**Compact six-axis arm for light assembly**

**Who needs it**
- Builders of small assembly cells, who load and unload part carriers and want one arm to reach several stations.
- Volume: 1,200 arms a year.

**What it is**
- A table-mounted, six-axis articulated arm with an air gripper. The amplifiers are in a separate controller.

**Performance**
- Payload 5 kg at the tool flange; reach 653 mm to the wrist centre.
- Repeatability ±0.03 mm.
- Speed: base, shoulder and elbow at least 270°/s; wrist axes at least 360°/s.
- Travel: base ±150°, shoulder 210° in all, elbow 175° in all, forearm roll ±170°, wrist bend ±105°, tool turn ±320°.
- The gripper holds carriers 62 to 67 mm wide, up to 1 kg.

**Size and mass**
- At most 32 kg with gripper.
- Base at most 240 mm wide, and at most 230 mm from its turning axis to the rear, without plugs.
- At most 350 mm across the shoulder.

**Interfaces**
- Table: four M10 bolts on a 160 mm square; two 6 mm dowels 184 mm apart, 66 mm ahead of the square's centre.
- Tool: ISO 9409-1-31.5-4-M5.
- Supply: 200 V, about 1,200 W of motors together.
- Left free for the customer at the forearm: at least seven signal lines and one switched double-acting air circuit.

**Safety and environment**
- With power cut, no axis may sink under load.
- After a control fault at full speed, the arm itself must stop base, shoulder and elbow. Repairable damage is acceptable.
- Indoor use, IP40.

**Making it**
- We machine, fabricate, mould, wire and assemble. Regular suppliers cover castings, forgings, extrusions, plastics, rubber, gears, electronics, heat treatment and finishing.

---

**What 5 kg at full reach asks**

The worst static pose is the arm stretched out level. I split the 653 mm into 75 mm from the base axis forward to the shoulder, a 270 mm upper arm, and 308 mm from elbow to wrist centre (295 along, 90 up). The flange is 80 mm further on.

At the elbow the payload alone makes 5 × 9.81 × 0.388 = 19 N m, and at the shoulder 5 × 9.81 × 0.658 = 32 N m. With the arm's own weight I estimate 35 and 82 N m.

A shoulder directly over the base axis would be simpler, but the links would have to make up the 75 mm. About 7 kg of load, wrist and gripper would then sit further out and add 7 × 9.81 × 0.075 = 5 N m. That uses up the rated 87 N m of the shoulder drive.

**Drives without backlash**

All six axes use strain wave reducers. Planetary boxes of this size have play that ±0.03 mm at this reach doesn't allow. The motors are bought 200 V servomotors with absolute encoders: 400, 400, 200, 100, 80 and 50 W.

- **Base (J1):** a 20:32 belt and 50:1 make 80:1, for 51 N m rated and 127 peak. Gravity doesn't load it. An estimated 6 kg m² reaches 375°/s in 6 × 6.5 / 127 = 0.31 s.
- **Shoulder (J2):** 100:1, 87 N m rated against 82.
- **Elbow (J3):** 80:1, 38 N m rated against 35.
- **Forearm roll (J4):** a 30:48 belt and 50:1, 17 N m against about 5 with the wrist bent square.
- **Wrist bend (J5):** 80:1, 14 N m against about 5 at the flange.
- **Tool (J6):** 50:1, 4.8 N m, which holds 5 kg up to 98 mm off the axis.

The reducers' crossed roller bearings carry the links. J6 has a separate one, 40 x 51 x 5. At 300°/s the J2 motor turns at 5,000 rpm. The wrist motors reach about 5,500.

**One arm beside the shoulder, not a fork**

J2's reducer, adapter and motor lie in line on the axis. The motor ends 113 mm from the middle plane, so no belt is needed to stay within the shoulder width. A forked upper arm would wrap round that motor and need a second bearing in line with one that already takes tilting moments.

A one-sided arm is twisted instead. About 17 kg hang 92 mm beside its beam, which is 15 N m. The beam is a closed box, 80 by 46 mm with walls of about 6, and a torsion constant near 900,000 mm⁴. It twists 15,000 × 270 / (26,000 × 900,000) = 0.00017 rad. An open channel of the same walls would be some seventy times softer.

Eight M8 screws at 27 N m hold the arm to J2. They give about 425 N m by friction, against a peak of 204.

**Harness through the middle, motors beside it**

Motor power, encoders, signals and air all enter at the rear of the base. At J1 and J4 they pass through hollow reducers, so those two motors stand beside their axes and drive by belt. A motor in line would block the way.

The bundle takes up the twist in free lengths of 530 mm at J1 and 500 mm at J4. That is about 320 and 380 degrees a metre, where the hoses bear 500. At J2 and J3 it swings in loops under the round ends of the arm's cover.

J4's motor goes above its reducer, which gives a tall elbow hood. The hood would meet the shoulder at 125° on J3, so I end that axis at 119°. The elbow keeps 195° of swing.

**A short wrist**

A J6 motor in the wrist would be 79 mm long before its reducer, where the flange is only 80 mm from the wrist centre. It would also need cables across J5. Both wrist motors therefore lie across the forearm. J6 is driven by a belt, a cross shaft and mitre gears. Shims set the gears to 0.05 mm of play, which the 50:1 reducer behind them cuts to about 0.006° at the tool. Bending J5 also turns this train, so the controller adds J5's angle.

J5's motor reaches to 1.5 mm from the opposite cover, in the plane of the J6 belt. The J6 pulleys have 45 teeth, so that the strands pass either side of the Ø36 encoder cap. With 30 teeth they would be under 28 mm apart.

**Power off, and runaway**

J2 to J6 have spring-applied brakes. J5's holds 0.25 × 80 = 20 N m and J6's 12.5. The J2 and J3 brakes need at least 0.82 and 0.44 N m at the motor, before margin, so their orders state 1.2 and 0.6. That holds 1.2 × 100 = 120 N m against 82, and 0.6 × 80 = 48 against 35. J4's order states 0.3, which holds 0.3 × 1.6 × 50 = 24 N m against about 5.

Each of the first three axes has a stop half a degree past its range. J1 carries an estimated 129 J at full speed. A rib under the turret meets a soft Ø16 steel pin in the base, which bends and is then replaced. A rigid lug would pass the blow to the castings. J2 has polyurethane blocks that need about 12 mm for an estimated 68 J; leaning back, the arm's cover meets the turret before that stroke is used up. J3 has round buffers, which give about 4 mm before its stop screws meet the casting. The payload alone brings ½ × 5 × 0.388² × 6.5² = 16 J, so what the buffers and screws can take must still be worked out.

**Castings, covers and small pieces at 1,200 a year**

The six structural pieces are sand cast in A356, treated to T6 and milled on their fitting faces. Most need cored hollows that a pressure die can't draw, and milling each from solid would turn most of the block to chips. The castings get 1° of draft, 2 mm of stock and, for the most part, walls of about 6 mm.

The deep covers are injection moulded in ABS, 2.5 mm thick, which gives them pillars and ribs in one shot. Adapters, shafts and most rings are turned: aluminium where loads are low, 42CrMo4 inside the wrist. Pulleys are 7075. Plates and brackets are laser cut.

**Tool end**

A plate on the forearm carries a ten-pin socket, six outlets from three valves, and one direct air line. The gripper uses two pins and one valve. Its pads open to 82 mm and shut to 60. At 33 N a jaw and a friction of 0.8 they hold 53 N. A 1 kg carrier at full reach asks about 45 N as J1 starts to brake from full speed. A factor of 53 / 45 = 1.2 is too thin for friction alone, which could let the carrier fly. So the controller limits speed and braking while the jaws hold one, and it asks at most 53 / 2 = 26 N; J1 can still turn at 270°/s, where outward pull and weight make √(20² + 10²) = 22 N. A control fault can override that limit, so the manual demands a guard round the cell that catches a thrown carrier.

**Assembly and service**

Build from the base up: stop pin, turret with J1 reducer, J1 motor and belt, then the J2 drive and upper arm. The elbow follows with its drive, then the forearm with its finished wrist. Pilots centre the joints and diamond pins clock them. Harnesses are drawn through before their plug housings go on; covers and gripper come last. A bracket in the hood lets the forearm's wires and hoses part from the arm's.

**Check against the brief**

- **Reach:** met, 653 mm.
- **Payload:** to be tested; by estimate J2 holds 82 of its rated 87 N m and J3 35 of 38. These margins are thin, so both sums must be redone with weighed links before release; an axis that then exceeds its rating needs a larger drive.
- **Repeatability:** to be tested.
- **Speed:** to be tested; 300°/s at the slowest main axis and 410°/s at the slowest wrist axis, if the suppliers confirm the motor and reducer speeds.
- **Travel:** met; ±170°, 235°, 195°, ±190°, ±120° and ±360°. Some combined poses collide, so the controller excludes them.
- **Gripper:** width met; grip on 1 kg to be tested at the limited speed, and missed when a hose splits. It isn't for 5 kg: between the pads that would ask about 44 N m of J3.
- **Mass:** met by estimate, 28.6 kg.
- **Size:** met; base 216 mm wide and 208 to the rear, shoulder 312.
- **Interfaces:** met; two air circuits stay free, and eight signal lines, though these share a plug with the gripper's switch. The motors total 1,230 W.
- **Power-off holding:** met by sum at J2 to J6; J3 has the least margin, 48 / 35 = 1.4.
- **Runaway:** to be tested, once the sum for J3's stop is done. J2's rear stop and J3's hood-side stop may cost a cover.
- **IP40:** running gaps between the main links are 0.8 mm; to be tested with a 1 mm probe. For this the wrist is 54.4 mm wide in its 56 mm fork: at 54 mm it would leave 1 mm a side, which can let the probe in.

Other weak spots: the J1 belt is reached only from below, with the arm off its table. The wrist motors can shed heat only through the forearm casting, which is still to be measured. The gripper's outside lines bend tightly with J5 and J6 both at their ends, so they are wear parts. If one splits, the jaws let go, so no arm may ship without a pilot-operated check valve at the gripper's closing port. The model doesn't have that valve yet. Still to be worked out are a valve that fits, its pilot line from the opening hose, and how the hoses then run round the wrist. The two ports are only 10 mm apart and the other one's fitting is Ø8, which leaves a straight valve 2 × (10 - 4) = 12 mm of width.

design.py (build123d, millimetres) builds the pieces and their assembly, and ends with product, the parts list, where each made piece names the folder of its shop programs. Its other words: bodies: what moves as one, the first standing still; joins: how the copies of a body hold; joints: a tree, each at 0 in the pose drawn; couples: gears, screws, belts and cables; order: each copy with the way it comes from, and how far; show: about six seconds of the product at work; stands: false if it is held, hung or bolted down; mounted: what a wall, door or bench holds; part_of: the larger machine; yearly: how many are made in a year; spec: the ratings, loads, sizes and flows of such a product; drives: what moves each axis; tools: tool points with their payload; harnesses: wires and cables with their ends, holds and runs, cut to length. Part 1 of 4:

FILE: design.py
"""Compact six-axis arm, 653 mm reach and 5 kg payload, with an air gripper.

Each link has its own frame: x to the rear, y away from the upper arm's side, z up,
with the upper arm upright and the forearm level.
"""
from collections import defaultdict, namedtuple
from functools import cache, partial
from itertools import count
from math import acos, asin, atan2, cos, degrees, pi, radians, sin, tan

from build123d import *


# ---------------------------------------------------------------- axes
J2_AHEAD, J2_HEIGHT, ARM_LENGTH, J4_RISE, FOREARM_REACH, FLANGE_REACH = 75, 335, 270, 90, 295, 80
POSE = {"J1": 19, "J2": -15, "J3": 16, "J4": 0, "J5": -90, "J6": -24}
# Cushioned stops end J1, J2 and J3; the controller limits J4 to J6.
TRAVEL = {"J1": (-170, 170), "J2": (-135, 100), "J3": (-76, 119), "J4": (-190, 190), "J5": (-120, 120), "J6": (-360, 360)}
# References: J1, J2, J3 and J5 at 0 and J4 at 45 by a pin through both links; J6 by a jig on the flange

# ---------------------------------------------------------------- castings and covers
DRAFT, STOCK, CAST_WALL, COVER_WALL, LEAD_IN = 1, 2, 6, 2.5, 0.4
RUN_GAP, COVER_PLAY = 0.8, 0.7  # between links, and between a cover's rim and its milled seat: a 1 mm wire stays out
SHUT_OFF = 3  # lean of the faces on which a mould's halves shut
GATE_POCKET, GATE_STUB = (10, 1), 0.5  # diameter and depth of a pocket in a cap's seat, and the highest stub that its gate leaves
FOOT, FOOT_CORNER, FOOT_HEIGHT, FOOT_SEAT, FOOT_BOLTS, FOOT_RELIEF, RELIEF_DEPTH = 200, 20, 21, 18, 160, 104, 2
DATUM_PLACE, DATUM_WIDTH, DATUM_PROUD = 66, 26, 1  # two milled pads on the foot's near edge, to set it against a fence
BASE_HEIGHT, COLUMN_R, COLLAR_R, COLUMN_BLEND = 203, 98, 108, 5
BOX_END, BOX_HALF, BOX_BOTTOM, BOX_TOP = 185, 58, 7, 162
DECK_UNDER, DECK_TOP, POST_END, BOTTOM_RECESS = 154, 164, 127, 6.5
TURRET_UNDER, TURRET_TOP, J1_FACE, TURRET_FLOOR, EYE_PAD = BASE_HEIGHT + RUN_GAP, 243.5, 208, 218, 110
SHOULDER_R, SHOULDER_SEAM, HUMP_SIDE = 78, -17, 36
SLOPE_MIDDLE, SLOPE_COVER = (54, 285), (100, 62, 8)
LINK_FACE, HUB_RELIEF, OUTPUT_FACE = 68, 70, 72
LINK_STOCK, ARM_FACE = LINK_FACE + STOCK, LINK_FACE + RUN_GAP
SHOULDER_COVER_R, SHOULDER_COVER_LENGTH = 75.5, 172
SHOULDER_GATE = -45  # the cover's gate lies so far round the rim, where a cutter reaches its pockets past the turret's back
DRUM_R, DRUM_DEPTH, BEAM_HALF, BEAM_DEPTH, BEAM_BLEND = (88.5, 70), 90, 44.5, 75, 1.5
ARM_HALF, NECK_FRONT, ARM_SOLE, HUB_TOP, ARM_TOP, CLIP_SEAT = 40, -16, 85, 92, 115, 116
SOLE_HALF, SOLE_STOCK = BEAM_HALF - COVER_WALL - COVER_PLAY, 43.5
ARM_RISE, ARM_HOLLOW = (12, 48), 81  # the beam is solid over the J2 buffers
ARM_COVER_SCREWS, ARM_COVER_SCREW_Y = (84, 186), -80
BARREL_R, BARREL_END, CAP_R, CAP_LENGTH, CAP_PILLAR = 68, 56, 65.5, 44, 120
HOOD_FRONT, HOOD_REAR, HOOD_HALF, HOOD_RIM, HOOD_TOP, HOOD_HEEL = -62, 145, 57, 50, 197, 40
STAY_BOSS = 110  # degrees round the elbow's barrel
HOOD_SCREW_X = (-49, 23)
HOOD_SCREWS = [(x, z) for x in HOOD_SCREW_X for z in (102, 113)]
HOOD_LAND, HOOD_RIBS_FROM, HOOD_RIBS_APART, HOOD_FOAM, HOOD_GAP = 49, 96, 5.6, 4, 2.7  # the hood's ribs bear on milled lands, and foam fills its gap to the raw casting
J4_FACE, J4_WALL, J4_COLUMNS = -65, (-23, -15), 1
CHEEK_R, FOREARM_LENGTH, FOREARM_HALF_HEIGHT = 46, 222, 52.5
FOREARM_HALF, SIDE_COVER_DEPTH, FORK_HALF, FORK_END = 40, 15, 28, 48
SIDE_COVER_SCREWS = [(x, side * z) for x, z in ((27, 40.5), (133, 45.5), (215, 42)) for side in (1, -1)]
NOSE_SCREW, NOSE_SCREW_SEAT = (-41.5, 0), 7.5  # its slim pillar passes the J5 reducer's flange
PORT_PLATE, PORT_PLATE_X, PORT_SEAT = (92, 66, 5), 170, 51
AIR_PORTS = [(x, y) for x in (139, 152, 165) for y in (9.5, -9.5)]
AIR_FEEDS, HOSE = [(175.5, y) for y in (12, -10, -18.5)], 4  # one hose feeds the valves; the direct line runs as two, which bear more twist than one of 6
Y_PORTS, Y_LENGTH = [(4.75, 0), (-4.75, 0)], 18
DIRECT_PORT, USER_SOCKET_X = (174, -17), 192
WRIST_R, WRIST_HALF, WRIST_BACK, NOSE_D, NOSE_FACE = 41, FORK_HALF - RUN_GAP, 37, 65, 55
FINGER_SPAN, FINGER_LENGTH, JAW_STROKE = 104, 122, 11
GRIPPER_HALF, GRIPPER_HEIGHT, JAW_WIDTH, JAW_TOP, JAW_TONGUE, JAW_PLAY = 27, 53, 10, 57, 2, 0.1

# ---------------------------------------------------------------- drives
Cup = namedtuple("Cup", "flange body hub spline bolts out_bolts out_screw seat back shaft")
J2_UNIT = Cup(107, 86, 63, 57, 96, 42, 8, 28, 38, 14)  # size 25
J3_UNIT = Cup(93, 72, 52, 47, 82, 32, 6, 24, 33, 11)  # size 20
J5_UNIT = Cup(76, 62, 40, 43, 69, 24, 4, 19, 22, 8)  # flat size 17
Hollow = namedtuple("Hollow", "ring body spigot shaft bore ring_bolts body_bolts screw count step seat end")
J1_UNIT = Hollow(110, 86, 60, 38, 29, 102, 76, 4, 12, 22, 44, 74)  # size 25
J4_UNIT = Hollow(80, 60, 44, 25, 19, 73, 53, 3, 8, 18, 42, 66)  # size 17
# A flat encoder's socket overhangs the brake: it lies so far ahead of the cap's middle. holds: the brake's torque in N m, where the order states it.
Motor = namedtuple("Motor", "frame pilot bolts screw winding brake encoder shaft reach overhang holds", defaults=(0, 0))
J1_MOTOR = Motor(60, 50, 70, 4, 74, 0, 25, 14, 25)  # 400 W
J2_MOTOR = Motor(60, 50, 70, 4, 74, 36, 25, 14, 28, holds=1.2)  # 400 W
J3_MOTOR = Motor(60, 50, 70, 4, 55, 36, 25, 11, 25, holds=0.6)  # 200 W
J4_MOTOR = Motor(38, 30, 45, 3, 70, 30, 22, 8, 11.5, holds=0.3)  # 100 W
J5_MOTOR = Motor(38, 30, 45, 3, 58, 17, 16, 8, 11.5, overhang=12, holds=0.25)  # 80 W, the short kind with a slim brake and a flat encoder
WRIST_MOTOR = J5_MOTOR._replace(winding=46)  # 50 W, for J6
# A pulley is keyed, with a set screw on its key, or has a web that is screwed to its shaft's end.
Pulley = namedtuple("Pulley", "teeth pitch width bore screw web", defaults=(0,))
J1_WHEEL, J1_PINION = Pulley(32, 5, 14, 38, 3, web=3), Pulley(20, 5, 14, 14, 4)
J4_WHEEL, SMALL_PULLEY = Pulley(48, 3, 8, 25, 3), Pulley(30, 3, 8, 8, 3)
J6_PULLEY = SMALL_PULLEY._replace(teeth=45)  # the strands of the J6 belt pass above and below the J5 encoder
Groove = namedtuple("Groove", "depth root tip")
HTD, FLANK = {3: Groove(1.28, 0.95, 0.3), 5: Groove(2.2, 1.65, 0.5)}, 7  # HTD 3M and 5M grooves: depth, root and tip radii, and the flanks' flare
BELT_SPAN = {"J1": 56.7, "J4": 68.5, "J5": 90, "J6": 142.5}  # belts of 245, 255, 270 and 420
ADAPTER, J5_FACE, PULLEY_GAP = 12, 21, 3.5
# Each mitre gear's thrust goes through its shims and shaft to the far bearing, whose outer ring abuts solidly. On the cross shaft a wave washer pushes the same way.
# The J6 wave generator's thrust turns round when J6 brakes, so the J6 shaft's other bearing abuts solidly too, on shims.
MITRE_TEETH, MITRE_BACK, MITRE_END, SHAFT_START = 20, 21, 23, 8  # module 1
MITRE_KEY, KEY_LENGTH, SHIMS, WAVE_WASHER, SHAFT_BEARING = 15.5, 6, 0.6, 0.6, 5
FIRST_BEARING, CROSS_ABUTMENT, J6_ABUTMENT = MITRE_END + SHIMS, 37.6, 44
# The J6 flexspline sits on a boss of the tool flange, no wider than its own; the bearing's clamp stays clear of its diaphragm.
CUP_BOSS, CUP_SEAT, DIAPHRAGM_GAP, J6_BEARING_BACK, CLAMP_HEEL = 24, 57, 0.8, 60, 60.5
PULLEY_KEY = FOREARM_HALF + PULLEY_GAP + SMALL_PULLEY.width / 2
GROMMET_D, GROMMET_BORE, GROMMET_FLANGE, HARNESS_WAY = 15, 12.7, (17, 1.5), 20
# On one side of J1 to J4 the bundle is tied to the waisted tongue of a bracket, whose foot is screwed into a pocket. Sizes from the bundle's axis, and up from the foot
TIE_FACE, TIE_SCREW, TIE_FOOT, TIE_WAIST, TIE_TONGUE, TIE_WIDTH, TIE_SHEET, TIE_SINK = 6, 14, 17.5, 14, 19, 9, 1.5, 3.2
# J1 has no brake, and carries 129 J at full speed, reach and load. Half a degree past its range the turret's rib meets a sleeved steel pin. The sleeve takes
# a knock at teaching speed; in a runaway the pin bends at 8.4 kN, stops the turret in 10 degrees, spares both castings, and is renewed
J1_STOP_R, STOP_PIN, STOP_TIP, STOP_SOCKET, STOP_TOP = 85, 16, 12, (126, 166), 217
# J2 carries 68 J. Half a degree past its range a lug of the turret meets a buffer in the arm, which takes that in 12 mm (11 degrees) at 11 kN
J2_BUFFER, J2_BUFFER_R, J2_BUFFER_ANGLE, LUG_RADII, LUG_TOP, LUG_GAP, LUG_WAY = (35, 20, 16), 63.5, 22, (56, 75), 86, 18, (50, 76.5)
# Half a degree past each end of J3's travel an M10 head meets a buffer, and five degrees on the casting itself
J3_STOP_R, J3_STOP_ANGLES, STOP_HEAD, OVERRUN, BUFFER_D, BUFFER_HEIGHT = 52, (180, 90), 16, 0.5, 20, 10
BUFFER_SEAT = ARM_FACE + BUFFER_HEIGHT + 0.5
PIN, PIN_DEPTH, PIN_HEAD = 4, 5, 4  # dowels and reference holes
# A pilot centres each joint, and a diamond dowel only clocks it: its lands stand across the radius, along which it gives 0.07 each way
PIN_PRESS, PIN_LAND = 0.02, 0.2  # the shank's interference, and the width of a land in diameters
TOOL_DOWEL = (5, 6, 18)  # across, in the tool flange, and through the adapter into the gripper

FIT, SLIP, SQUEEZE, EDGE, FLAT, PULLEY_FLANGE = 0.03, 0.01, 0.8, 0.3, 0.5, 0.9
PITCH = {2.5: 0.45, 3: 0.5, 4: 0.7, 5: 0.8, 6: 1, 8: 1.25, 10: 1.5}
KEY, HUB_RING = {8: 2, 11: 4, 14: 5, 25: 3}, 12  # DIN 6885 key by shaft, a small one in the hollow 25; O-ring that shuts an output hub's bore
WASHER = {3: (6, 0.5), 4: (8, 0.8), 6: (11, 1.6), 8: (15, 1.6)}  # ISO 10673, small series
CLEAR = {2.5: 2.9, 3: 3.4, 4: 4.5, 5: 5.5, 6: 6.6, 8: 9}
SUNK_HEAD = 2.24  # ISO 10642, in diameters
PILLARS = {3: (5.5, 8), 4: (7, 6)}  # hexagon spacers: across the flats, and the stud's length
CENTRE = [(0, 0)]


def polar(r, angle, about=(0, 0)):
    return about[0] + r * cos(radians(angle)), about[1] + r * sin(radians(angle))


def circle_of(d, count, start=0, about=(0, 0)):
    return [polar(d / 2, start + 360 * k / count, about) for k in range(count)]


def corners(width, height, about=(0, 0)):
    return [(about[0] + u * width / 2, about[1] + v * height / 2) for u, v in ((1, 1), (-1, 1), (-1, -1), (1, -1))]


def shifted(points, by):
    return [(u + by[0], v + by[1]) for u, v in points]


def flipped(points):
    """The same places as seen from the opposite side."""
    return [(u, -v) for u, v in points]


# ---------------------------------------------------------------- hole patterns
SHOULDER, ELBOW_AXIS = (-J2_AHEAD, J2_HEIGHT), (0, ARM_LENGTH)
J2_EXIT, J3_EXIT = -72.5, 157.5  # where the harness leaves turret and elbow, clear of the beam over the whole travel
J2_GROMMET = polar(67, J2_EXIT, SHOULDER)
TIE_TURNS = {"J1": -90, "J2": J2_EXIT + 180, "J3": J3_EXIT - 95, "J4": 0}  # the way each tie bracket's foot points
J3_GROMMET, J3_STOPS = polar(54.5, J3_EXIT), [polar(J3_STOP_R, angle) for angle in J3_STOP_ANGLES]


def past_j3_stops(*angles):
    """Places on the upper arm that the two stop screws reach, so many degrees after they touch their buffers."""
    return [polar(J3_STOP_R, start - limit + hand * (OVERRUN + angle), ELBOW_AXIS)
            for start, limit, hand in zip(J3_STOP_ANGLES, TRAVEL["J3"], (1, -1)) for angle in angles]


BUFFERS, STOP_WAYS = past_j3_stops(2 * degrees(asin((STOP_HEAD + BUFFER_D) / 4 / J3_STOP_R))), past_j3_stops(2.5, -5, -12.5)
J1_REFERENCE, J2_REFERENCE, J3_REFERENCE, J4_REFERENCE_R, J5_REFERENCE = (66, 0), (48, 90), (60, 293.5), 46.5, polar(37, 160)  # radius and angle on J2 and J3
ARM_REFERENCES = [polar(*J2_REFERENCE), polar(*J3_REFERENCE, ELBOW_AXIS)]
OUTPUT_SCREWS = {J2_UNIT: circle_of(J2_UNIT.out_bolts, 8), J3_UNIT: circle_of(J3_UNIT.out_bolts, 8),
                 J5_UNIT: [at for turn in (45, 90, 135) for at in circle_of(J5_UNIT.out_bolts, 2, turn)]}
OUTPUT_DOWELS = {J1_UNIT: circle_of(J1_UNIT.ring_bolts, 1), J2_UNIT: [polar(27, 22.5)], J3_UNIT: [polar(21.5, 22.5)],
                 J4_UNIT: circle_of(J4_UNIT.ring_bolts, 1), J5_UNIT: circle_of(J5_UNIT.out_bolts, 2)}
WHEEL_SCREWS = circle_of((J1_UNIT.shaft + J1_UNIT.bore) / 2, 6, 30)
PANEL_Z = (BOX_BOTTOM + BOX_TOP) / 2
PANEL_SCREWS = [(y, PANEL_Z + z) for y in (-50, 50) for z in (-68, 0, 68)]
MAIN_SOCKET, AIR_INLETS, EARTH_STUD = (-12, 50), [(30, 66), (30, 43)], (-33, 82)
BOARD, BOARD_Z = (76, 52), 118
BOARD_SCREWS = corners(68, 44)
HOLDER_PEGS = [(-23.2, 3.0), (-23.2, 21.5), (23.2, -9.0), (23.2, 9.5)]
BOTTOM_BOSSES = (60, 180, -60)
BOTTOM_SCREWS = [polar(86, turn) for turn in BOTTOM_BOSSES]
J1_POSTS = corners(20, 96, (-36, 0))
J1_STOP = (J1_STOP_R, 0)  # under the turret
RIB_HALF = J1_STOP_R * sin(radians(TRAVEL["J1"][1] + OVERRUN)) - STOP_PIN / 2
SLOPE_SCREWS = corners(88, 50)
PLATE_SCREWS = corners(24, 70)
ARM_CLIPS = [(12, 92), (12, 188)]
ARM_CORE_HOLES = [(-10, 98), (12, 140), (-12, 182)]
BASE_EARTH, ARM_EARTH, EARTH_SEAT = (50, 30), (-24, 116), DECK_UNDER - 3
TURRET_EARTH, ELBOW_EARTH, FOREARM_EARTH = polar(68, 25, SHOULDER), (-8, -42), (185, -37)
J2_SEAT, COLUMN_TOP = OUTPUT_FACE - J2_UNIT.seat, 177
TRAY_SCREWS = [(56, 35), (56, -35)]
BASE_CLIP, BASE_CLIP_SEAT, TRAY_CLIP, TRAY_GUIDE, ROLL_CLIP = (73, -37), 62, (72, -14), (76, 15.5), (72, 44)
BRACKET_Z, BRACKET_HEIGHT, BRACKET_FOOT, BRACKET_END, BRACKET_SHEET = 118, 30, 41, 109, 2
BRACKET_SCREWS = [(-36, BRACKET_Z + z) for z in (-9, 9)]
BRACKET_UNIONS = [(x, BRACKET_Z) for x in (59, 79, 99)]
BRACKET_PLUGS = {"power": ("Micro-Fit 2x6", 20, 8, (36, BRACKET_Z - 7)), "signals": ("Micro-Fit 2x12", 38, 8, (29, BRACKET_Z + 7))}  # housing, window, place
OUTER_CLIPS, CLIP_PILLAR = SIDE_COVER_SCREWS[1:4:2], 15  # the gripper's lines ride on pillars in place of two upper screws of the far cover
RING_SCREWS, RING_DOWEL = circle_of(52, 6), [(0, 26)]
FOREARM_STAY = (192, 24)  # a tapped hole in the underside
PORT_SCREWS = corners(76, 56, (PORT_PLATE_X, 0))
WRIST_PLATE_SCREWS = corners(25, 25)
J6_JOINING = circle_of(59, 4, 37.5)
J6_MOUNTING = [p for turn in (30, 60, 75) for p in circle_of(59, 4, 37.5 + turn)]
SPLINE_SCREWS, CUP_SCREWS, CLAMP_SCREWS = circle_of(44, 6, 30), circle_of(17, 6), circle_of(34, 6, 30)
KEEPER_SCREWS, KEEPER_RING_SCREWS = circle_of(20.6, 2, 90), circle_of(22.6, 2, 90)
TRUNNION_SCREWS, CAP_SCREWS = circle_of(40.5, 4, 45), circle_of(57, 4)  # the J6 belt runs between the heads of the cap's screws
TOOL_SCREWS, TOOL_PIN = circle_of(31.5, 4, 45), circle_of(31.5, 1)
GRIPPER_SCREWS = corners(44, 16)
GRIPPER_PORTS = [(5, 11), (-5, 11)]
JAW_SCREWS = [(0, 15), (0, 21.5)]

# ---------------------------------------------------------------- machined features
# A side is a plane whose normal points out of the work; top and floor are measured along it.
TOP, NEAR, REAR = Plane.XY, Plane.XZ, Plane.YZ
UNDER = Plane((0, 0, 0), (1, 0, 0), (0, 0, -1))
FAR = Plane((0, 0, 0), (1, 0, 0), (0, 1, 0))
FRONT = Plane((0, 0, 0), (0, -1, 0), (-1, 0, 0))
SLOPE = Plane((SLOPE_MIDDLE[0], 0, SLOPE_MIDDLE[1]), (1, 0, -1), (1, 0, 1))

# kind: face and window (width, height, corner), rim (the outline that stays), island (a face round a boss), channel (its outline),
# recess, seat (H7, with lead-in), chamfer (of a hole), back face, drill, ream, tap.
# cored: the diameter that is open already. turn: a window's angle.
Cut = namedtuple("Cut", "kind name size top floor at cored turn", defaults=(CENTRE, 0, 0))


def tie_seat(axis, face, at=(0, 0)):
    """The pocket and thread for a tie bracket's foot, beside a harness way."""
    turn, floor, length = TIE_TURNS[axis], face - TIE_SINK, 16
    return [Cut("window", "seat of the tie bracket", (length, TIE_WIDTH + 0.3, 3.1), face, floor, [polar(TIE_FOOT + 0.3 - length / 2, turn, at)], turn=turn),
            Cut("tap", "tie bracket screw", 3, floor, floor - 6, [polar(TIE_SCREW, turn, at)])]


def grommet_seat(axis, at, inside):
    """The tie bracket lies over the grommet's sunk flange, and keeps it in."""
    across, thick = GROMMET_FLANGE
    return [Cut("recess", "grommet seat", across + 0.2, LINK_FACE, LINK_FACE - TIE_SINK - thick, [at]),
            Cut("drill", "harness way", GROMMET_D, LINK_FACE, inside, [at]), *tie_seat(axis, LINK_FACE, at)]


def gate_pockets(r, seat, turn, about=(0, 0)):
    """Room for the stub under a moulded cap's rim, whichever way round the cap goes on."""
    across, deep = GATE_POCKET
    return Cut("recess", "gate pockets", across, seat + 2, seat - deep, circle_of(2 * (r + GATE_STUB) - across, 2, turn, about))


def sector(radii, start, end, corner):
    """A piece of a ring; each end is (angle, offset): a line so far counter-clockwise of that radius."""
    (a, b), (c, d) = ([polar(r, angle + degrees(asin(offset / r))) for angle, offset in (start, end)] for r in radii)
    with BuildSketch() as piece:
        with BuildLine():
            RadiusArc(a, b, -radii[0])
            RadiusArc(c, d, -radii[1])
            Line(a, c)
            Line(b, d)
        make_face()
        fillet(piece.vertices(), corner)
    return piece.face()


def j2_lugs(stock=0):
    """Both lugs are cast as one boss, which the harness's gap parts. Each end meets its buffer squarely."""
    low, high = TRAVEL["J2"]
    to_buffer, short = 180 - (high - low) / 2 - OVERRUN - J2_BUFFER_ANGLE, J2_BUFFER[0] / 2 - stock
    return Pos(SHOULDER) * sector((LUG_RADII[0] - stock, LUG_RADII[1] + stock), (J2_EXIT - to_buffer, short), (J2_EXIT + to_buffer, -short), 1 + stock)


def lug_ways():
    """The two channels in the upper arm, seen from the turret; a buffer lies at the closed end of each."""
    half, mouth = J2_BUFFER[0] / 2, 70
    return [sector(LUG_WAY, (J2_BUFFER_ANGLE - 90, -half), (mouth - 90, 0), 5.2), sector(LUG_WAY, (-mouth - 90, 0), (-J2_BUFFER_ANGLE - 90, half), 5.2)]


def round_the_lugs():
    with BuildSketch() as strip:
        with Locations((-25, TURRET_TOP + 0.5)):
            Rectangle(260, 58, align=(Align.CENTER, Align.MIN))
        add(j2_lugs(), mode=Mode.SUBTRACT)
    return strip.face()


PANEL_FACE_CUT = (24, 2 * BOX_HALF + 26, 10)
BASE_CUTS = [
    (TOP, [Cut("drill", "reducer screws", 4.5, DECK_TOP + STOCK, DECK_UNDER - STOCK - 1, circle_of(J1_UNIT.body_bolts, 12, 15))]),
    (UNDER, [
        Cut("face", "mounting face", (230, 230, 10), 4, 0),
        Cut("window", "relief between the pads", (FOOT_RELIEF, 44, 10), 0, -RELIEF_DEPTH, [(0, 90), (0, -90)]),
        Cut("window", "relief between the pads", (44, FOOT_RELIEF, 10), 0, -RELIEF_DEPTH, [(90, 0), (-90, 0)]),
        Cut("window", "datum pads", (DATUM_WIDTH + 16, 12, 5), 0, -FOOT_HEIGHT, [(hand * DATUM_PLACE, FOOT / 2 + DATUM_PROUD + 6) for hand in (1, -1)]),
        Cut("recess", "bottom plate recess", 190, 0, -BOTTOM_RECESS, cored=156),
        Cut("recess", "clip seat", 17, STOCK - BASE_CLIP_SEAT, -BASE_CLIP_SEAT, flipped([BASE_CLIP])),
        Cut("recess", "motor posts", 22, STOCK - POST_END, -POST_END, J1_POSTS),
        Cut("recess", "earth seat", 22, STOCK - EARTH_SEAT, -EARTH_SEAT, flipped([BASE_EARTH])),
        Cut("tap", "earth screw", 4, -EARTH_SEAT, -EARTH_SEAT - 13, flipped([BASE_EARTH])),
        Cut("window", "panel face, lower half", PANEL_FACE_CUT, 1 - BOX_BOTTOM, -PANEL_Z, [(BOX_END + 12, 0)]),
        Cut("back face", "bolt seats", 80, -FOOT_SEAT, -FOOT_SEAT - 6, corners(201, 201)),
        Cut("drill", "mounting holes", 12, 0, -FOOT_HEIGHT, corners(FOOT_BOLTS, FOOT_BOLTS)),
        Cut("ream", "locating holes", 6, 0, -FOOT_HEIGHT - 1, [(-66, 92), (-66, -92)]),
        Cut("tap", "bottom plate screws", 4, -BOTTOM_RECESS, -BOTTOM_RECESS - 9, BOTTOM_SCREWS),
        Cut("tap", "motor plate screws", 5, -POST_END, -POST_END - 13, J1_POSTS)]),
    (TOP, [
        Cut("recess", "top rim", 222, BASE_HEIGHT + STOCK, BASE_HEIGHT, cored=150),
        Cut("recess", "reducer face", 100, DECK_TOP + STOCK, DECK_TOP, cored=54),
        Cut("back face", "screw seat", 89, DECK_UNDER, DECK_UNDER - 6, cored=54),
        Cut("seat", "reducer pilot", J1_UNIT.spigot, DECK_TOP, DECK_UNDER - 1, cored=54),
        Cut("window", "panel face, upper half", PANEL_FACE_CUT, BOX_TOP + 1, PANEL_Z - 1, [(BOX_END + 12, 0)]),
        Cut("recess", "reference post", 18, BASE_HEIGHT + STOCK, BASE_HEIGHT, [J1_REFERENCE]),
        Cut("ream", "J1 reference", PIN, BASE_HEIGHT, BASE_HEIGHT - PIN_DEPTH, [J1_REFERENCE]),
        Cut("recess", "mouth of the stop socket", STOP_PIN + 5, STOP_SOCKET[1] + STOCK, STOP_SOCKET[1], [J1_STOP]),
        Cut("ream", "stop socket", STOP_PIN, *STOP_SOCKET[::-1], [J1_STOP]),
        Cut("chamfer", "lead-in of stop socket", STOP_PIN, STOP_SOCKET[1], STOP_SOCKET[1] - LEAD_IN, [J1_STOP])]),
    (REAR, [Cut("tap", "panel screws", 4, BOX_END, BOX_END - 11, PANEL_SCREWS)]),
    (UNDER, [Cut("tap", "clip screw", 4, -BASE_CLIP_SEAT, -BASE_CLIP_SEAT - 10, flipped([BASE_CLIP]))]),
]
TURRET_CUTS = [
    (UNDER, [
        Cut("recess", "underside", 230, 4 - TURRET_UNDER, -TURRET_UNDER),
        Cut("seat", "J1 pilot", J1_UNIT.ring, -TURRET_UNDER, -J1_FACE),
        Cut("recess", "tube collar", 44.2, -J1_FACE, -J1_FACE - 2),
        Cut("drill", "harness way", HARNESS_WAY, -J1_FACE - 2, -TURRET_FLOOR - 1),
        Cut("chamfer", "edge of the harness way", HARNESS_WAY, -J1_FACE - 2, -J1_FACE - 3),
        *tie_seat("J1", -J1_FACE - 2),
        Cut("tap", "J1 output screws", 4, -J1_FACE, -J1_FACE - 10, circle_of(J1_UNIT.ring_bolts, 12, 15)),
        Cut("ream", "J1 dowel", PIN, -J1_FACE, -J1_FACE - PIN_DEPTH, OUTPUT_DOWELS[J1_UNIT]),
        Cut("ream", "J1 reference", PIN, -TURRET_UNDER, 1 - TURRET_TOP, [J1_REFERENCE]),
        Cut("window", "stop faces", (22, 12, 5), -TURRET_UNDER, -STOP_TOP - 1.5, [(1 - J1_STOP_R, hand * (RIB_HALF + 6)) for hand in (1, -1)])]),
    (FAR, [
        Cut("recess", "cover rim", 157, SHOULDER_SEAM + STOCK, SHOULDER_SEAM, flipped([SHOULDER]), 110),
        Cut("recess", "cover recess", 2 * SHOULDER_COVER_R + 0.4, SHOULDER_SEAM, SHOULDER_SEAM - 2, flipped([SHOULDER]), 110),
        gate_pockets(SHOULDER_COVER_R, SHOULDER_SEAM - 2, SHOULDER_GATE, *flipped([SHOULDER])),
        Cut("recess", "reducer face", 119, STOCK - J2_SEAT, -J2_SEAT, flipped([SHOULDER]), 80),
        Cut("seat", "J2 seat", J2_UNIT.body, -J2_SEAT, -LINK_STOCK - 1, flipped([SHOULDER]), 80),
        Cut("tap", "J2 reducer screws", 5, -J2_SEAT, -J2_SEAT - 15, circle_of(J2_UNIT.bolts, 8, 22.5, flipped([SHOULDER])[0])),
        Cut("tap", "earth screw", 4, SHOULDER_SEAM - 2, SHOULDER_SEAM - 14, flipped([TURRET_EARTH])),
        Cut("tap", "lifting eye holes", 8, EYE_PAD, EYE_PAD - 12, flipped([(0, 223), (30, 223)]))]),
    (NEAR, [
        Cut("face", "arm side", (280, 130, 10), LINK_STOCK, LINK_FACE, [(-30, 364)]),
        Cut("island", "arm side round the lugs", round_the_lugs(), LUG_TOP + STOCK, LINK_FACE),
        Cut("window", "top of the lugs", (36, 84, 6), LUG_TOP + STOCK, LUG_TOP, [polar(J2_BUFFER_R, J2_EXIT, SHOULDER)], turn=J2_EXIT),
        Cut("window", "gap between the lugs", (36, LUG_GAP, 6), LUG_TOP, LINK_FACE, [polar(J2_BUFFER_R, J2_EXIT, SHOULDER)], turn=J2_EXIT),
        *grommet_seat("J2", J2_GROMMET, 55),
        Cut("ream", "J2 reference", PIN, LINK_FACE, LINK_FACE - PIN_DEPTH, [polar(*J2_REFERENCE, SHOULDER)]),
        Cut("tap", "lifting eye holes", 8, EYE_PAD, EYE_PAD - 12, [(0, 223), (30, 223)])]),
    (SLOPE, [Cut("tap", "cover screws", 3, -1, -8.5, SLOPE_SCREWS)]),
]


@cache
def arm_rim():
    """The milled outline over which the arm cover fits."""
    inset = COVER_WALL + COVER_PLAY
    with BuildSketch() as rim:
        Rectangle(2 * SOLE_HALF, ARM_LENGTH, align=(Align.CENTER, Align.MIN))
        Circle(DRUM_R[0] - inset)
        with Locations(ELBOW_AXIS):
            Circle(DRUM_R[1] - inset)
        fillet([v for v in rim.vertices() if abs(abs(v.X) - SOLE_HALF) < 0.01], 3.1)
    return rim.face()


ARM_CUTS = [
    (FAR, [
        Cut("face", "inner face", (190, 410, 10), 4 - ARM_FACE, -ARM_FACE, [(0, -110)]),
        Cut("rim", "seat of the cover", arm_rim().rotate(Axis.Z, 180), -ARM_FACE, -ARM_SOLE - 1),
        Cut("recess", "J2 hub relief", 2 * LUG_WAY[1], -ARM_FACE, -HUB_RELIEF),
        Cut("recess", "J3 hub relief", J3_UNIT.body + 3, -ARM_FACE, -HUB_RELIEF, flipped([ELBOW_AXIS])),
        Cut("seat", "J2 pilot", J2_UNIT.hub, -HUB_RELIEF, -OUTPUT_FACE),
        Cut("seat", "J3 pilot", J3_UNIT.hub, -HUB_RELIEF, -OUTPUT_FACE, flipped([ELBOW_AXIS])),
        *[Cut("channel", "way of a J2 lug", channel, -HUB_RELIEF, -LUG_TOP - 1) for channel in lug_ways()],
        Cut("recess", "buffer seats", BUFFER_D, -ARM_FACE, -BUFFER_SEAT, flipped(BUFFERS)),
        Cut("recess", "ways of the J3 stop screws", STOP_HEAD + 3, -ARM_FACE, -BUFFER_SEAT, flipped(STOP_WAYS)),
        Cut("drill", "J2 output screws", 9, -OUTPUT_FACE, -HUB_TOP - 1, OUTPUT_SCREWS[J2_UNIT]),
        Cut("drill", "J3 output screws", 6.6, -OUTPUT_FACE, -HUB_TOP - 1, flipped(shifted(OUTPUT_SCREWS[J3_UNIT], ELBOW_AXIS))),
        Cut("ream", "dowels", PIN, -OUTPUT_FACE, -OUTPUT_FACE - PIN_DEPTH - 1, flipped(OUTPUT_DOWELS[J2_UNIT] + shifted(OUTPUT_DOWELS[J3_UNIT], ELBOW_AXIS))),
        Cut("ream", "references", PIN, -ARM_FACE, -ARM_SOLE - 1, flipped(ARM_REFERENCES))]),
    (NEAR, [Cut("recess", "J2 screw seat", 60, HUB_TOP + 12, 83)]),
    (NEAR, [
        Cut("recess", "J3 screw seat", 46, HUB_TOP, ARM_SOLE, [ELBOW_AXIS]),
        Cut("recess", "clip and earth seats", 20, CLIP_SEAT + STOCK, CLIP_SEAT, ARM_CLIPS + [ARM_EARTH]),
        Cut("drill", "ways of the reference pin", 8, ARM_TOP + 1, ARM_SOLE, ARM_REFERENCES),
        Cut("tap", "clip and earth screws", 4, CLIP_SEAT, CLIP_SEAT - 10, ARM_CLIPS + [ARM_EARTH])]),
    (FRONT, [Cut("tap", "cover screws", 3, SOLE_HALF, SOLE_HALF - 11.5, [(-ARM_COVER_SCREW_Y, z) for z in ARM_COVER_SCREWS])]),
    (REAR, [Cut("tap", "cover screws", 3, SOLE_HALF, SOLE_HALF - 11.5, [(ARM_COVER_SCREW_Y, z) for z in ARM_COVER_SCREWS])]),
]
J4_AXIS, J4_MOTOR_AXIS = (0, J4_RISE), (0, J4_RISE + BELT_SPAN["J4"])
STAY_SCREWS = [Plane(Pos(0, y, 0) * Rot(0, 90 - turn, 0)) for turn, y in ((STAY_BOSS - 17, -63), (STAY_BOSS + 17, -63), (171, -63), (153, -33))]
HOOD_LAND_CUT = Cut("window", "lands for the hood", (26, 36, 5), HOOD_LAND + 2.5, HOOD_LAND, [(x, HOOD_RIBS_FROM + 15) for x in HOOD_SCREW_X])
ELBOW_CUTS = [
    (FAR, [
        Cut("recess", "cap rim", 2 * BARREL_R + 8, BARREL_END + 4, BARREL_END, cored=98),
        Cut("recess", "cap recess", 2 * CAP_R + 0.4, BARREL_END, BARREL_END - 2, cored=98),
        gate_pockets(CAP_R, BARREL_END - 2, 90),
        Cut("recess", "reducer face", 96, -46, J3_UNIT.seat - OUTPUT_FACE, cored=66),
        Cut("seat", "J3 seat", J3_UNIT.body, -48, -LINK_STOCK - 1, cored=66),
        HOOD_LAND_CUT._replace(at=flipped(HOOD_LAND_CUT.at)),
        Cut("tap", "hood screws", 3, HOOD_LAND, HOOD_LAND - 8.5, flipped(HOOD_SCREWS))]),
    (NEAR, [
        Cut("recess", "arm side", 158, LINK_STOCK, LINK_FACE, cored=70),
        *grommet_seat("J3", J3_GROMMET, 44),
        Cut("tap", "J3 reducer screws", 5, LINK_FACE, 46, circle_of(J3_UNIT.bolts, 8, 22.5)),
        Cut("tap", "stop screws", 10, LINK_FACE, LINK_FACE - 16.4, J3_STOPS),
        Cut("ream", "J3 reference", PIN, LINK_FACE, LINK_FACE - PIN_DEPTH, [polar(*J3_REFERENCE)]),
        HOOD_LAND_CUT,
        Cut("tap", "hood screws", 3, HOOD_LAND, HOOD_LAND - 8.5, HOOD_SCREWS)]),
    (FRONT, [
        Cut("recess", "ring clearance", J4_UNIT.ring + 2 * RUN_GAP, 58, 43, [J4_AXIS]),
        Cut("recess", "reducer face", 64, 27, -J4_WALL[0], [J4_AXIS]),
        Cut("seat", "J4 pilot", J4_UNIT.spigot, -J4_WALL[0], 11, [J4_AXIS]),
        Cut("drill", "J4 reducer screws", 3.4, -J4_WALL[0], 12, circle_of(J4_UNIT.body_bolts, 8, 22.5, J4_AXIS)),
        Cut("ream", "J4 reference", PIN, 57, 56 - PIN_DEPTH, [polar(J4_REFERENCE_R, -45, J4_AXIS)])]),
    (REAR, [
        Cut("window", "motor plate face", (130, 60, 10), 5, J4_COLUMNS, [(0, 162)]),
        Cut("window", "stub of the gate", (24, 40, 10), BARREL_R + 5, BARREL_R - 0.7),
        Cut("recess", "screw seat", 62, 5, J4_WALL[1], [J4_AXIS], 42),
        Cut("tap", "motor plate screws", 3, J4_COLUMNS, J4_COLUMNS - 9, corners(70, 24, J4_MOTOR_AXIS)),
        Cut("window", "bracket seat", (20, BRACKET_HEIGHT + 12, 5), 5, J4_COLUMNS, [(9.5 - BRACKET_FOOT, BRACKET_Z + 1)])]),
    (TOP, [
        Cut("window", "tray seat", (40, 118, 6), 54, HOOD_RIM, [(64, 0)]),
        Cut("window", "harness way", (29, 34, 8), 57, 40, [(27, 0)]),
        Cut("tap", "tray screws", 4, HOOD_RIM, HOOD_RIM - 8, TRAY_SCREWS),
        Cut("recess", "earth seat", 34, COLUMN_TOP + STOCK, COLUMN_TOP, [ELBOW_EARTH]),
        Cut("tap", "earth screw", 4, COLUMN_TOP, COLUMN_TOP - 10, [ELBOW_EARTH])]),
    (REAR, [Cut("tap", "bracket screws", 3, J4_COLUMNS, J4_COLUMNS - 8, BRACKET_SCREWS)]),
    *[(side, [Cut("tap", "screw for a wiring stay", 4, BARREL_R, BARREL_R - 6.2)]) for side in STAY_SCREWS],
]
CHEEK_THREAD = 9  # depth of the blind threads in the fork's cheeks
FOREARM_CUTS = [
    (FAR, [
        Cut("face", "far side", (300, 130, 10), FOREARM_HALF + STOCK, FOREARM_HALF, [(90, 0)]),
        Cut("seat", "J5 seat", J5_UNIT.body, FOREARM_HALF, 24, cored=40),
        Cut("seat", "bearing cap seat", 48, -FORK_HALF + STOCK, -FOREARM_HALF - 3, cored=40),
        Cut("tap", "far cheek screws", 3, FOREARM_HALF, FOREARM_HALF - CHEEK_THREAD, circle_of(J5_UNIT.bolts, 8) + [NOSE_SCREW]),
        Cut("tap", "far side screws", 3, FOREARM_HALF, 29.8, corners(24, 70, (BELT_SPAN["J5"], 0)) + SIDE_COVER_SCREWS)]),
    (NEAR, [
        Cut("face", "near side", (300, 130, 10), FOREARM_HALF + STOCK, FOREARM_HALF, [(90, 0)]),
        Cut("tap", "near cheek screws", 3, FOREARM_HALF, FOREARM_HALF - CHEEK_THREAD, CAP_SCREWS + [NOSE_SCREW]),
        Cut("tap", "near side screws", 3, FOREARM_HALF, 29.8, corners(24, 70, (BELT_SPAN["J6"], 0)) + SIDE_COVER_SCREWS),
        Cut("tap", "earth screw", 4, FOREARM_HALF, 29.5, [FOREARM_EARTH]),
        Cut("ream", "J5 reference", PIN, FOREARM_HALF, FORK_HALF - STOCK - 1, [J5_REFERENCE])]),
    (TOP, [
        Cut("window", "fork", (FORK_END + 62, 2 * FORK_HALF, 10), 47, -47, [((FORK_END - 62) / 2, 0)], 50),
        Cut("window", "port plate seat", (PORT_PLATE[0] + 1, PORT_PLATE[1] + 1, 5.5), 53, PORT_SEAT, [(PORT_PLATE_X, 0)]),
        Cut("window", "valve opening", (80, 47, 5), PORT_SEAT, 44, [(167, 0)]),
        Cut("tap", "port plate screws", 3, PORT_SEAT, 43, PORT_SCREWS)]),
    (REAR, [
        Cut("face", "rear face", (104, 130, 10), FOREARM_LENGTH + 4, FOREARM_LENGTH),
        Cut("seat", "ring pilot", 36, FOREARM_LENGTH, FOREARM_LENGTH - 3),
        Cut("drill", "harness way", HARNESS_WAY, FOREARM_LENGTH - 3, 209),
        Cut("chamfer", "edge of the harness way", HARNESS_WAY, FOREARM_LENGTH - 3, FOREARM_LENGTH - 4),
        *tie_seat("J4", FOREARM_LENGTH - 3),
        Cut("tap", "ring screws", 4, FOREARM_LENGTH, 209, RING_SCREWS),
        Cut("ream", "ring dowel", PIN, FOREARM_LENGTH, FOREARM_LENGTH - PIN_DEPTH, RING_DOWEL)]),
    (UNDER, [Cut("tap", "hole for a stay", 4, FOREARM_HALF_HEIGHT, FOREARM_HALF_HEIGHT - 8, flipped([FOREARM_STAY]))]),
]
WRIST_CUTS = [
    (FAR, [
        Cut("recess", "far side", 95, 33, WRIST_HALF),
        Cut("recess", "reducer clearance", 64, WRIST_HALF, J5_FACE + 2),
        Cut("seat", "J5 pilot", J5_UNIT.hub, J5_FACE + 2, J5_FACE),
        Cut("drill", "J5 output screws", 4.5, J5_FACE, 13, OUTPUT_SCREWS[J5_UNIT]),
        Cut("ream", "J5 dowels", PIN, J5_FACE, 14, OUTPUT_DOWELS[J5_UNIT])]),
    (NEAR, [
        Cut("recess", "near side", 95, 33, WRIST_HALF),
        Cut("recess", "trunnion flange", 47.6, WRIST_HALF, MITRE_END + 2),
        Cut("seat", "gear room", 34, MITRE_END + 2, -16),
        Cut("tap", "trunnion screws", 3, MITRE_END + 2, 17, TRUNNION_SCREWS),
        Cut("ream", "J5 reference", PIN, WRIST_HALF, WRIST_HALF - PIN_DEPTH, [J5_REFERENCE])]),
    (FRONT, [
        Cut("face", "nose", (90, 90, 10), NOSE_FACE + 4, NOSE_FACE),
        Cut("seat", "circular spline seat", 50, NOSE_FACE, 46),
        Cut("recess", "keeper room", 37, 46, J6_ABUTMENT),
        Cut("drill", "shaft way", 13.5, J6_ABUTMENT, 12),
        Cut("seat", "bearing seat", 16, J6_ABUTMENT, FIRST_BEARING - SHIMS, cored=13.5),
        Cut("tap", "ring screws", 2.5, NOSE_FACE, 49, J6_MOUNTING),
        Cut("drill", "through beside the cheeks", 2.5 - PITCH[2.5], NOSE_FACE, 46, [at for at in J6_MOUNTING if abs(at[0]) > FORK_HALF]),
        Cut("tap", "circular spline screws", 3, 46, 39, SPLINE_SCREWS),
        Cut("tap", "keeper screws", 3, J6_ABUTMENT, 37, KEEPER_SCREWS)]),
    (REAR, [
        Cut("face", "plate seat", (80, 60, 10), WRIST_R, WRIST_BACK),
        Cut("recess", "O-ring seat", 28.2, WRIST_BACK, WRIST_BACK - 1.2),
        Cut("recess", "gear way", 23, WRIST_BACK, -MITRE_BACK - 0.4),
        Cut("tap", "plate screws", 3, WRIST_BACK, WRIST_BACK - 7, WRIST_PLATE_SCREWS)]),
]

# ---------------------------------------------------------------- turned pieces
# Steps of (diameter, from, to) along z, outside and inside, and what the mill adds.
Turned = namedtuple("Turned", "outside inside sides", defaults=((), ()))


def adapter(unit, motor):
    return Turned([(unit.flange, 0, ADAPTER)], [(motor.pilot + 2.8, 0, 0.8), (motor.pilot, 0.8, 8.5), (unit.spline + 7, 8.5, ADAPTER)], [(UNDER, [
        Cut("drill", "reducer screws", CLEAR[5], 0, -ADAPTER - 0.5, circle_of(unit.bolts, 8, 22.5)),
        Cut("tap", "motor screws and pillars", 4, 0, -7.5, circle_of(motor.bolts, 4, 45) + circle_of(unit.bolts, 2, 90))])])

def tip_diameter(pulley):
    return round(pulley.teeth * pulley.pitch / pi - {3: 0.76, 5: 1.14}[pulley.pitch], 2)


def groove_side(pulley):
    """One side of the groove on +x: the foot of its flank, the flank's top, and where the tip radius runs into the land."""
    (depth, root, tip), r = HTD[pulley.pitch], tip_diameter(pulley) / 2
    middle = r - depth + root
    turn = FLANK + degrees(asin((root + tip - middle * sin(radians(FLANK))) / (r - tip)))
    return [polar(root, 90 + FLANK, (middle, 0)), polar(tip, FLANK - 90, polar(r - tip, turn)), polar(r, turn)]


def key_top(shaft):
    return shaft / 2 + 0.4 * KEY[shaft]


def keyway_top(shaft):
    return key_top(shaft) + 0.2


def pulley_blank(pulley):
    tip, at = tip_diameter(pulley), [(0, (pulley.width + PULLEY_FLANGE) / 2)]
    root, outside = tip / 2 - HTD[pulley.pitch].depth - 0.1, [(round(tip) + 3, 0, PULLEY_FLANGE), (tip, PULLEY_FLANGE, pulley.width)]
    if pulley.web:
        seat = pulley.width - pulley.web
        return Turned(outside, [(pulley.bore, 0, seat), (J1_UNIT.bore - 1, seat, pulley.width)],
                      [(TOP, [Cut("drill", "shaft screws", CLEAR[pulley.screw], pulley.width, seat - 0.5, WHEEL_SCREWS)])])
    mouth = min(root, pulley.bore / 2 + 3 * pulley.screw)
    return Turned(outside, [(pulley.bore, 0, pulley.width)], [(REAR, [
        Cut("recess", "spot face", pulley.screw + 1, tip / 2, mouth, at),
        Cut("tap", "set screw", pulley.screw, mouth, pulley.bore / 2 - 2, at)])])


def wrist_shaft(abutment, end):
    """The steps of a shaft with a collar between its two bearings."""
    collar = FIRST_BEARING + SHAFT_BEARING, abutment - SHAFT_BEARING
    return [(8, SHAFT_START, collar[0]), (10, *collar), (8, collar[1], end)]


def shaft_flat(z0, z1):
    return Cut("window", "flat", (16, z1 - z0, 2), 4, 4 - FLAT, [(0, (z0 + z1) / 2)])


def keyseats(*heights):
    return Cut("window", "keyseat", (KEY[8], KEY_LENGTH, 0.8), 4, key_top(8) - KEY[8], [(0, z) for z in heights])


CAP_FLOAT = 0.3  # the bearing cap centres itself on the trunnion before it is screwed tight
END_FLOAT = 0.6  # the 6805 slides in its cap, so the J5 reducer alone locates the wrist
NIP = 0.15  # each ring of the J6 bearing slides into its seat and stands so far proud of it, to be clamped
J2_ADAPTER, J3_ADAPTER = adapter(J2_UNIT, J2_MOTOR), adapter(J3_UNIT, J3_MOTOR)
J1_TUBE = Turned([(27, -82, 0), (44, 0, 2)], [(22, -82, 2)])
J4_TUBE = Turned([(18.4, -69, 0), (31, 0, 2)], [(16, -69, 2)])
J1_STOP_PIN = Turned([(STOP_PIN + 0.04, STOP_SOCKET[0], BASE_HEIGHT), (STOP_TIP, BASE_HEIGHT, STOP_TOP)])
FOREARM_RING = Turned([(104, -2, 8), (36 - FIT, 8, 10.5)], [(J4_UNIT.ring, -2, 0), (31.2, 0, 2), (18, 2, 10.5)], [(UNDER, [
    Cut("recess", "counterbores", 8, 0, -4.4, RING_SCREWS),
    Cut("drill", "forearm screws", CLEAR[4], -4.4, -8.5, RING_SCREWS),
    Cut("tap", "J4 output screws", 3, 0, -9.5, circle_of(J4_UNIT.ring_bolts, 8, 22.5)),
    Cut("ream", "dowels", PIN, 0, -9, OUTPUT_DOWELS[J4_UNIT] + flipped(RING_DOWEL)),
    Cut("ream", "J4 reference", PIN, 2, -9, [(J4_REFERENCE_R, 0)])])])
TRUNNION_FACE = FIRST_BEARING - WAVE_WASHER
SEAL_TRACK = 39, 43  # where the trunnion's lip seal sits; the cross shaft is hardened there
TRUNNION = Turned([(34 - FIT, TRUNNION_FACE, 25), (47, 25, 28.5), (28, 28.5, 33), (25, 33, 40), (20, 40, 43)],
                  [(16, TRUNNION_FACE, CROSS_ABUTMENT), (12.5, CROSS_ABUTMENT, SEAL_TRACK[0]), (14, *SEAL_TRACK)], [(UNDER, [
    Cut("drill", "wrist screws", CLEAR[3], -25, -29, TRUNNION_SCREWS),
    Cut("tap", "keeper screws", 3, -TRUNNION_FACE, -29, KEEPER_RING_SCREWS)])])
BEARING_CAP = Turned([(48 - CAP_FLOAT, 33, 40), (66, 40, 43)], [(37, 33, 40 + END_FLOAT), (33.5, 40 + END_FLOAT, 43)], [(TOP, [
    Cut("drill", "cheek screws", CLEAR[3], 43, 39.5, CAP_SCREWS)])])
CROSS_SHAFT = Turned(wrist_shaft(CROSS_ABUTMENT, 51.5), (), [(REAR, [keyseats(MITRE_KEY, PULLEY_KEY)])])
J6_SHAFT = Turned(wrist_shaft(J6_ABUTMENT, 49.3), (), [
    (REAR, [keyseats(MITRE_KEY), shaft_flat(45, 52)]), (TOP, [Cut("tap", "end screw", 3, 49.3, 43.5)])])
J6_RING = Turned([(50 - FIT, 53, NOSE_FACE), (NOSE_D, NOSE_FACE, 65 - NIP)], [(47, 53, J6_BEARING_BACK), (51 + SLIP, J6_BEARING_BACK, 65 - NIP)], [(TOP, [
    Cut("drill", "wrist screws", CLEAR[2.5], 65, NOSE_FACE - 0.5, J6_MOUNTING),
    Cut("tap", "seal ring screws", 2.5, 65, 59, J6_JOINING)])])
SEAL_RING = Turned([(NOSE_D, 65, 70), (54, 70, 71.5)], [(47, 65, 67.5), (51, 67.5, 71.5)], [(UNDER, [
    Cut("drill", "ring screws", CLEAR[2.5], -65, -70.3, flipped(J6_MOUNTING + J6_JOINING))])])
CLAMP_BACK, CLAMP_SEAT = CUP_SEAT + DIAPHRAGM_GAP, CLAMP_HEEL + NIP
CLAMP_DISC = Turned(  # its rim meets the bearing's inner ring first, and the screws dish it until its heel sits on the flange
    [(44.5, CLAMP_BACK, J6_BEARING_BACK), (30, J6_BEARING_BACK, CLAMP_HEEL)], [(CUP_BOSS, CLAMP_BACK, CLAMP_HEEL)],
    [(UNDER, [Cut("drill", "clamp screws", CLEAR[2.5], -CLAMP_BACK, -CLAMP_HEEL, CLAMP_SCREWS),
              Cut("chamfer", "countersinks", CLEAR[2.5], -CLAMP_BACK, -CLAMP_BACK - (SUNK_HEAD * 2.5 - CLEAR[2.5]) / 2, CLAMP_SCREWS)])])
TOOL_FLANGE = Turned(  # ISO 9409-1-31.5-4-M5
    [(10 - FIT, 55.5, CUP_SEAT), (CUP_BOSS - FIT, CUP_SEAT, CLAMP_SEAT), (40 - SLIP, CLAMP_SEAT, 65), (45, 65, 74), (39.98, 74, FLANGE_REACH)],
    [(20, FLANGE_REACH - 6, FLANGE_REACH)],
    [(TOP, [Cut("tap", "tool screws", 5, FLANGE_REACH, FLANGE_REACH - 8, TOOL_SCREWS), Cut("ream", "pin hole", 5, FLANGE_REACH, FLANGE_REACH - 7, TOOL_PIN)]),
     (UNDER, [Cut("tap", "flexspline screws", 3, -CUP_SEAT, -66, CUP_SCREWS), Cut("tap", "clamp screws", 2.5, -CLAMP_SEAT, -66.6, CLAMP_SCREWS)])])
GRIPPER_ADAPTER = Turned([(20 - FIT, -4, 0), (63, 0, 15)], [(12, -4, 15)], [(TOP, [
    Cut("recess", "counterbores", 10, 15, 9.5, TOOL_SCREWS),
    Cut("drill", "flange screws", CLEAR[5], 9.5, -0.5, TOOL_SCREWS),
    Cut("ream", "pin hole", 5, 15, -1, TOOL_PIN),
    Cut("tap", "gripper screws", 4, 15, 6, GRIPPER_SCREWS)])])

# ---------------------------------------------------------------- sheet pieces
# rim: corners (x, y, radius); holes: (diameter, places); slots: (width, travel along x, places); taps: (thread, places); windows: (width, height, place).
Plate = namedtuple("Plate", "thickness rim holes slots taps windows", defaults=((), (), (), ()))


def rounded(width, height, radius, about=(0, 0)):
    return [(*p, radius) for p in corners(width, height, about)]


J1_MOTOR_AXIS = (-BELT_SPAN["J1"], 0)
USER_SOCKET = (USER_SOCKET_X, 0)
SOCKET_SCREWS, SPACER_SCREWS, USER_SCREWS = corners(36, 36, MAIN_SOCKET), [(y, BOARD_Z + z) for y, z in BOARD_SCREWS], corners(20, 20, USER_SOCKET)
PANEL = Plate(3, rounded(2 * BOX_HALF - 1, BOX_TOP - BOX_BOTTOM - 2, 5, (0, PANEL_Z)),
              [(CLEAR[4], PANEL_SCREWS + [EARTH_STUD]), (CLEAR[3], SOCKET_SCREWS + SPACER_SCREWS), (38.5, [MAIN_SOCKET]), (10.4, AIR_INLETS[:1]), (12.4, AIR_INLETS[1:])])
BOTTOM_PLATE = Plate(1.5, [(*p, 92) for p in circle_of(195.8, 12, 15)], [(CLEAR[4], BOTTOM_SCREWS)])
TURRET_COVER = Plate(1.5, rounded(*SLOPE_COVER), [(CLEAR[3], SLOPE_SCREWS)])
J1_MOTOR_PLATE = Plate(5, [(-16, -57, 4), (-16, 57, 4), (-60, 57, 6), (-86, 29, 6), (-86, -29, 6), (-60, -57, 6)],
                       [(50.2, [J1_MOTOR_AXIS])], [(CLEAR[5], 3, J1_POSTS)], [(4, circle_of(70, 4, 45, J1_MOTOR_AXIS))])
MOTOR_PLATE = Plate(3, rounded(44, 79, 4), [(30.2, CENTRE)], [(CLEAR[3], 3, PLATE_SCREWS)], [(WRIST_MOTOR.screw, circle_of(WRIST_MOTOR.bolts, 4, 45))])
PORTS = Plate(2, rounded(*PORT_PLATE, (PORT_PLATE_X, 0)), [(CLEAR[3], PORT_SCREWS), (5.3, AIR_PORTS + [DIRECT_PORT]), (18.4, [USER_SOCKET]), (CLEAR[2.5], USER_SCREWS)])
WRIST_PLATE = Plate(3, rounded(34, 34, 3), [(CLEAR[3], WRIST_PLATE_SCREWS)])
KEEPER_RING = Plate(1, rounded(21, 30, 10), [(12.6, CENTRE), (CLEAR[3], KEEPER_RING_SCREWS)])  # seats the cross shaft's wave washer
TRAY_FROM, TRAY_WIDTH, TRAY_SHEET, TRAY_SWEEP = 45, 107.2, 2, 75
UNION_HOLE, BRACKET_CHAMFER = 10.4, 10  # the cut corner makes way for the J4 loop
TIE_NOTCH, TIE_CORNERS = (1, 5), (3, 2)
FINGER_HEEL, FINGER_FACE, FINGER_FOOT, FINGER_WIDTH = JAW_STROKE + 0.5, 42, 18, 16
PAD_SEAT, PAD_LENGTH = 44, 20
FINGER = [(FINGER_HEEL, 0), (FINGER_SPAN / 2, 0), (FINGER_SPAN / 2, FINGER_LENGTH), (PAD_SEAT, FINGER_LENGTH), (PAD_SEAT, FINGER_LENGTH - PAD_LENGTH),
          (FINGER_FACE, FINGER_LENGTH - PAD_LENGTH), (FINGER_FACE, FINGER_FOOT), (FINGER_HEEL, FINGER_FOOT)]
JAW_SLOT = Cut("window", "jaw slot", (28, JAW_WIDTH + JAW_PLAY, 4), 0, -JAW_TONGUE, [(18, 0)])
PAD = Plate(3, rounded(FINGER_WIDTH, PAD_LENGTH, 1))  # the pads open to 82 and shut to 60


# ---------------------------------------------------------------- modelling aids
def rod(d, z0, z1, at=(0, 0), side=TOP):
    return Solid.make_cylinder(d / 2, abs(z1 - z0), Plane(side.from_local_coords((*at, min(z0, z1))), side.x_dir, side.z_dir))


def cone(d0, d1, z0, z1, at=(0, 0), side=TOP):
    return Solid.make_cone(d0 / 2, d1 / 2, z1 - z0, Plane(side.from_local_coords((*at, z0)), side.x_dir, side.z_dir))


def block(x0, x1, y0, y1, z0, z1):
    return Solid.make_box(x1 - x0, y1 - y0, z1 - z0, Plane((x0, y0, z0)))


def outline(points, radius=0):
    """A polygon; a third number rounds that corner, and radius rounds all others."""
    with BuildSketch() as sketch:
        Polygon(*[p[:2] for p in points], align=None)
        for p in points:
            if r := p[2] if len(p) > 2 else radius:
                fillet(sketch.vertices().sort_by_distance((*p[:2], 0))[0], r)
    face = sketch.face()
    return face if face.normal_at().Z > 0 else -face


def oblong(u0, u1, v0, v1, radius=0):
    return outline([(u0, v0), (u1, v0), (u1, v1), (u0, v1)], radius)


def prism(face, z0, z1, side=TOP):
    return side.offset(z0) * Solid.extrude(face, (0, 0, z1 - z0))


def drafted(face, z0, z1, side=TOP, draft=DRAFT):
    return side.offset(z0) * Solid.extrude_taper(face, (0, 0, z1 - z0), draft)


def parted(face, near, far):
    """A side profile that is drafted both ways from the parting plane y = 0."""
    return drafted(face, 0, near, NEAR).fuse(drafted(face, 0, far, NEAR).mirror(NEAR))


def spun(points):
    """A profile of (radius, z) revolved about z."""
    return Solid.revolve(NEAR * outline(points), 360, Axis.Z)


def cutter(cut, at, side):
    """What one machined feature takes away."""
    if cut.kind in ("face", "window"):
        width, height, corner = cut.size
        return [prism(Pos(at) * Rot(0, 0, cut.turn) * outline(corners(width, height), corner), cut.floor, cut.top + 0.5, side)]
    if cut.kind in ("island", "channel"):
        return [prism(cut.size, cut.floor, cut.top + 0.5, side)]
    if cut.kind == "rim":
        return [prism(oblong(-500, 500, -500, 500), cut.floor, cut.top + 0.5, side) - prism(cut.size, cut.floor - 1, cut.top + 1, side)]
    r, top, floor = cut.size / 2, cut.top, cut.floor
    points = [(0, top + 0.5), (r, top + 0.5), (r, floor)]
    if cut.kind == "seat":
        points[1:2] = [(r + LEAD_IN, top + 0.5), (r + LEAD_IN, top), (r, top - LEAD_IN)]
    if cut.kind == "chamfer":
        points[1:2] = [(r + top - floor, top + 0.5), (r + top - floor, top)]
    if cut.kind in ("back face", "drill", "tap", "ream"):
        points[:2] = [(0, top), (r, top)]
    if cut.kind == "tap":
        r -= PITCH[cut.size] / 2
        points += [(r, floor), (r, floor := floor - 2 * PITCH[cut.size])]
    if cut.kind == "ream":
        points += [(r := r - 0.1, floor), (r, floor := floor - 0.8)]
    point = r * tan(radians(20)) if cut.kind in ("drill", "tap", "ream") else 0
    return [side.location * Pos(at) * spun(points + [(0, floor - point)])]


def machine(sides):
    """Takes the listed features out of the part that is being built."""
    for side, cuts in sides:
        for cut in cuts:
            add([tool for at in cut.at for tool in cutter(cut, at, side)], mode=Mode.SUBTRACT)


def casting(skin, core, sides):
    with BuildPart() as link:
        add(skin)
        if core:
            add(core, mode=Mode.SUBTRACT)
        machine(sides)
    return link.part
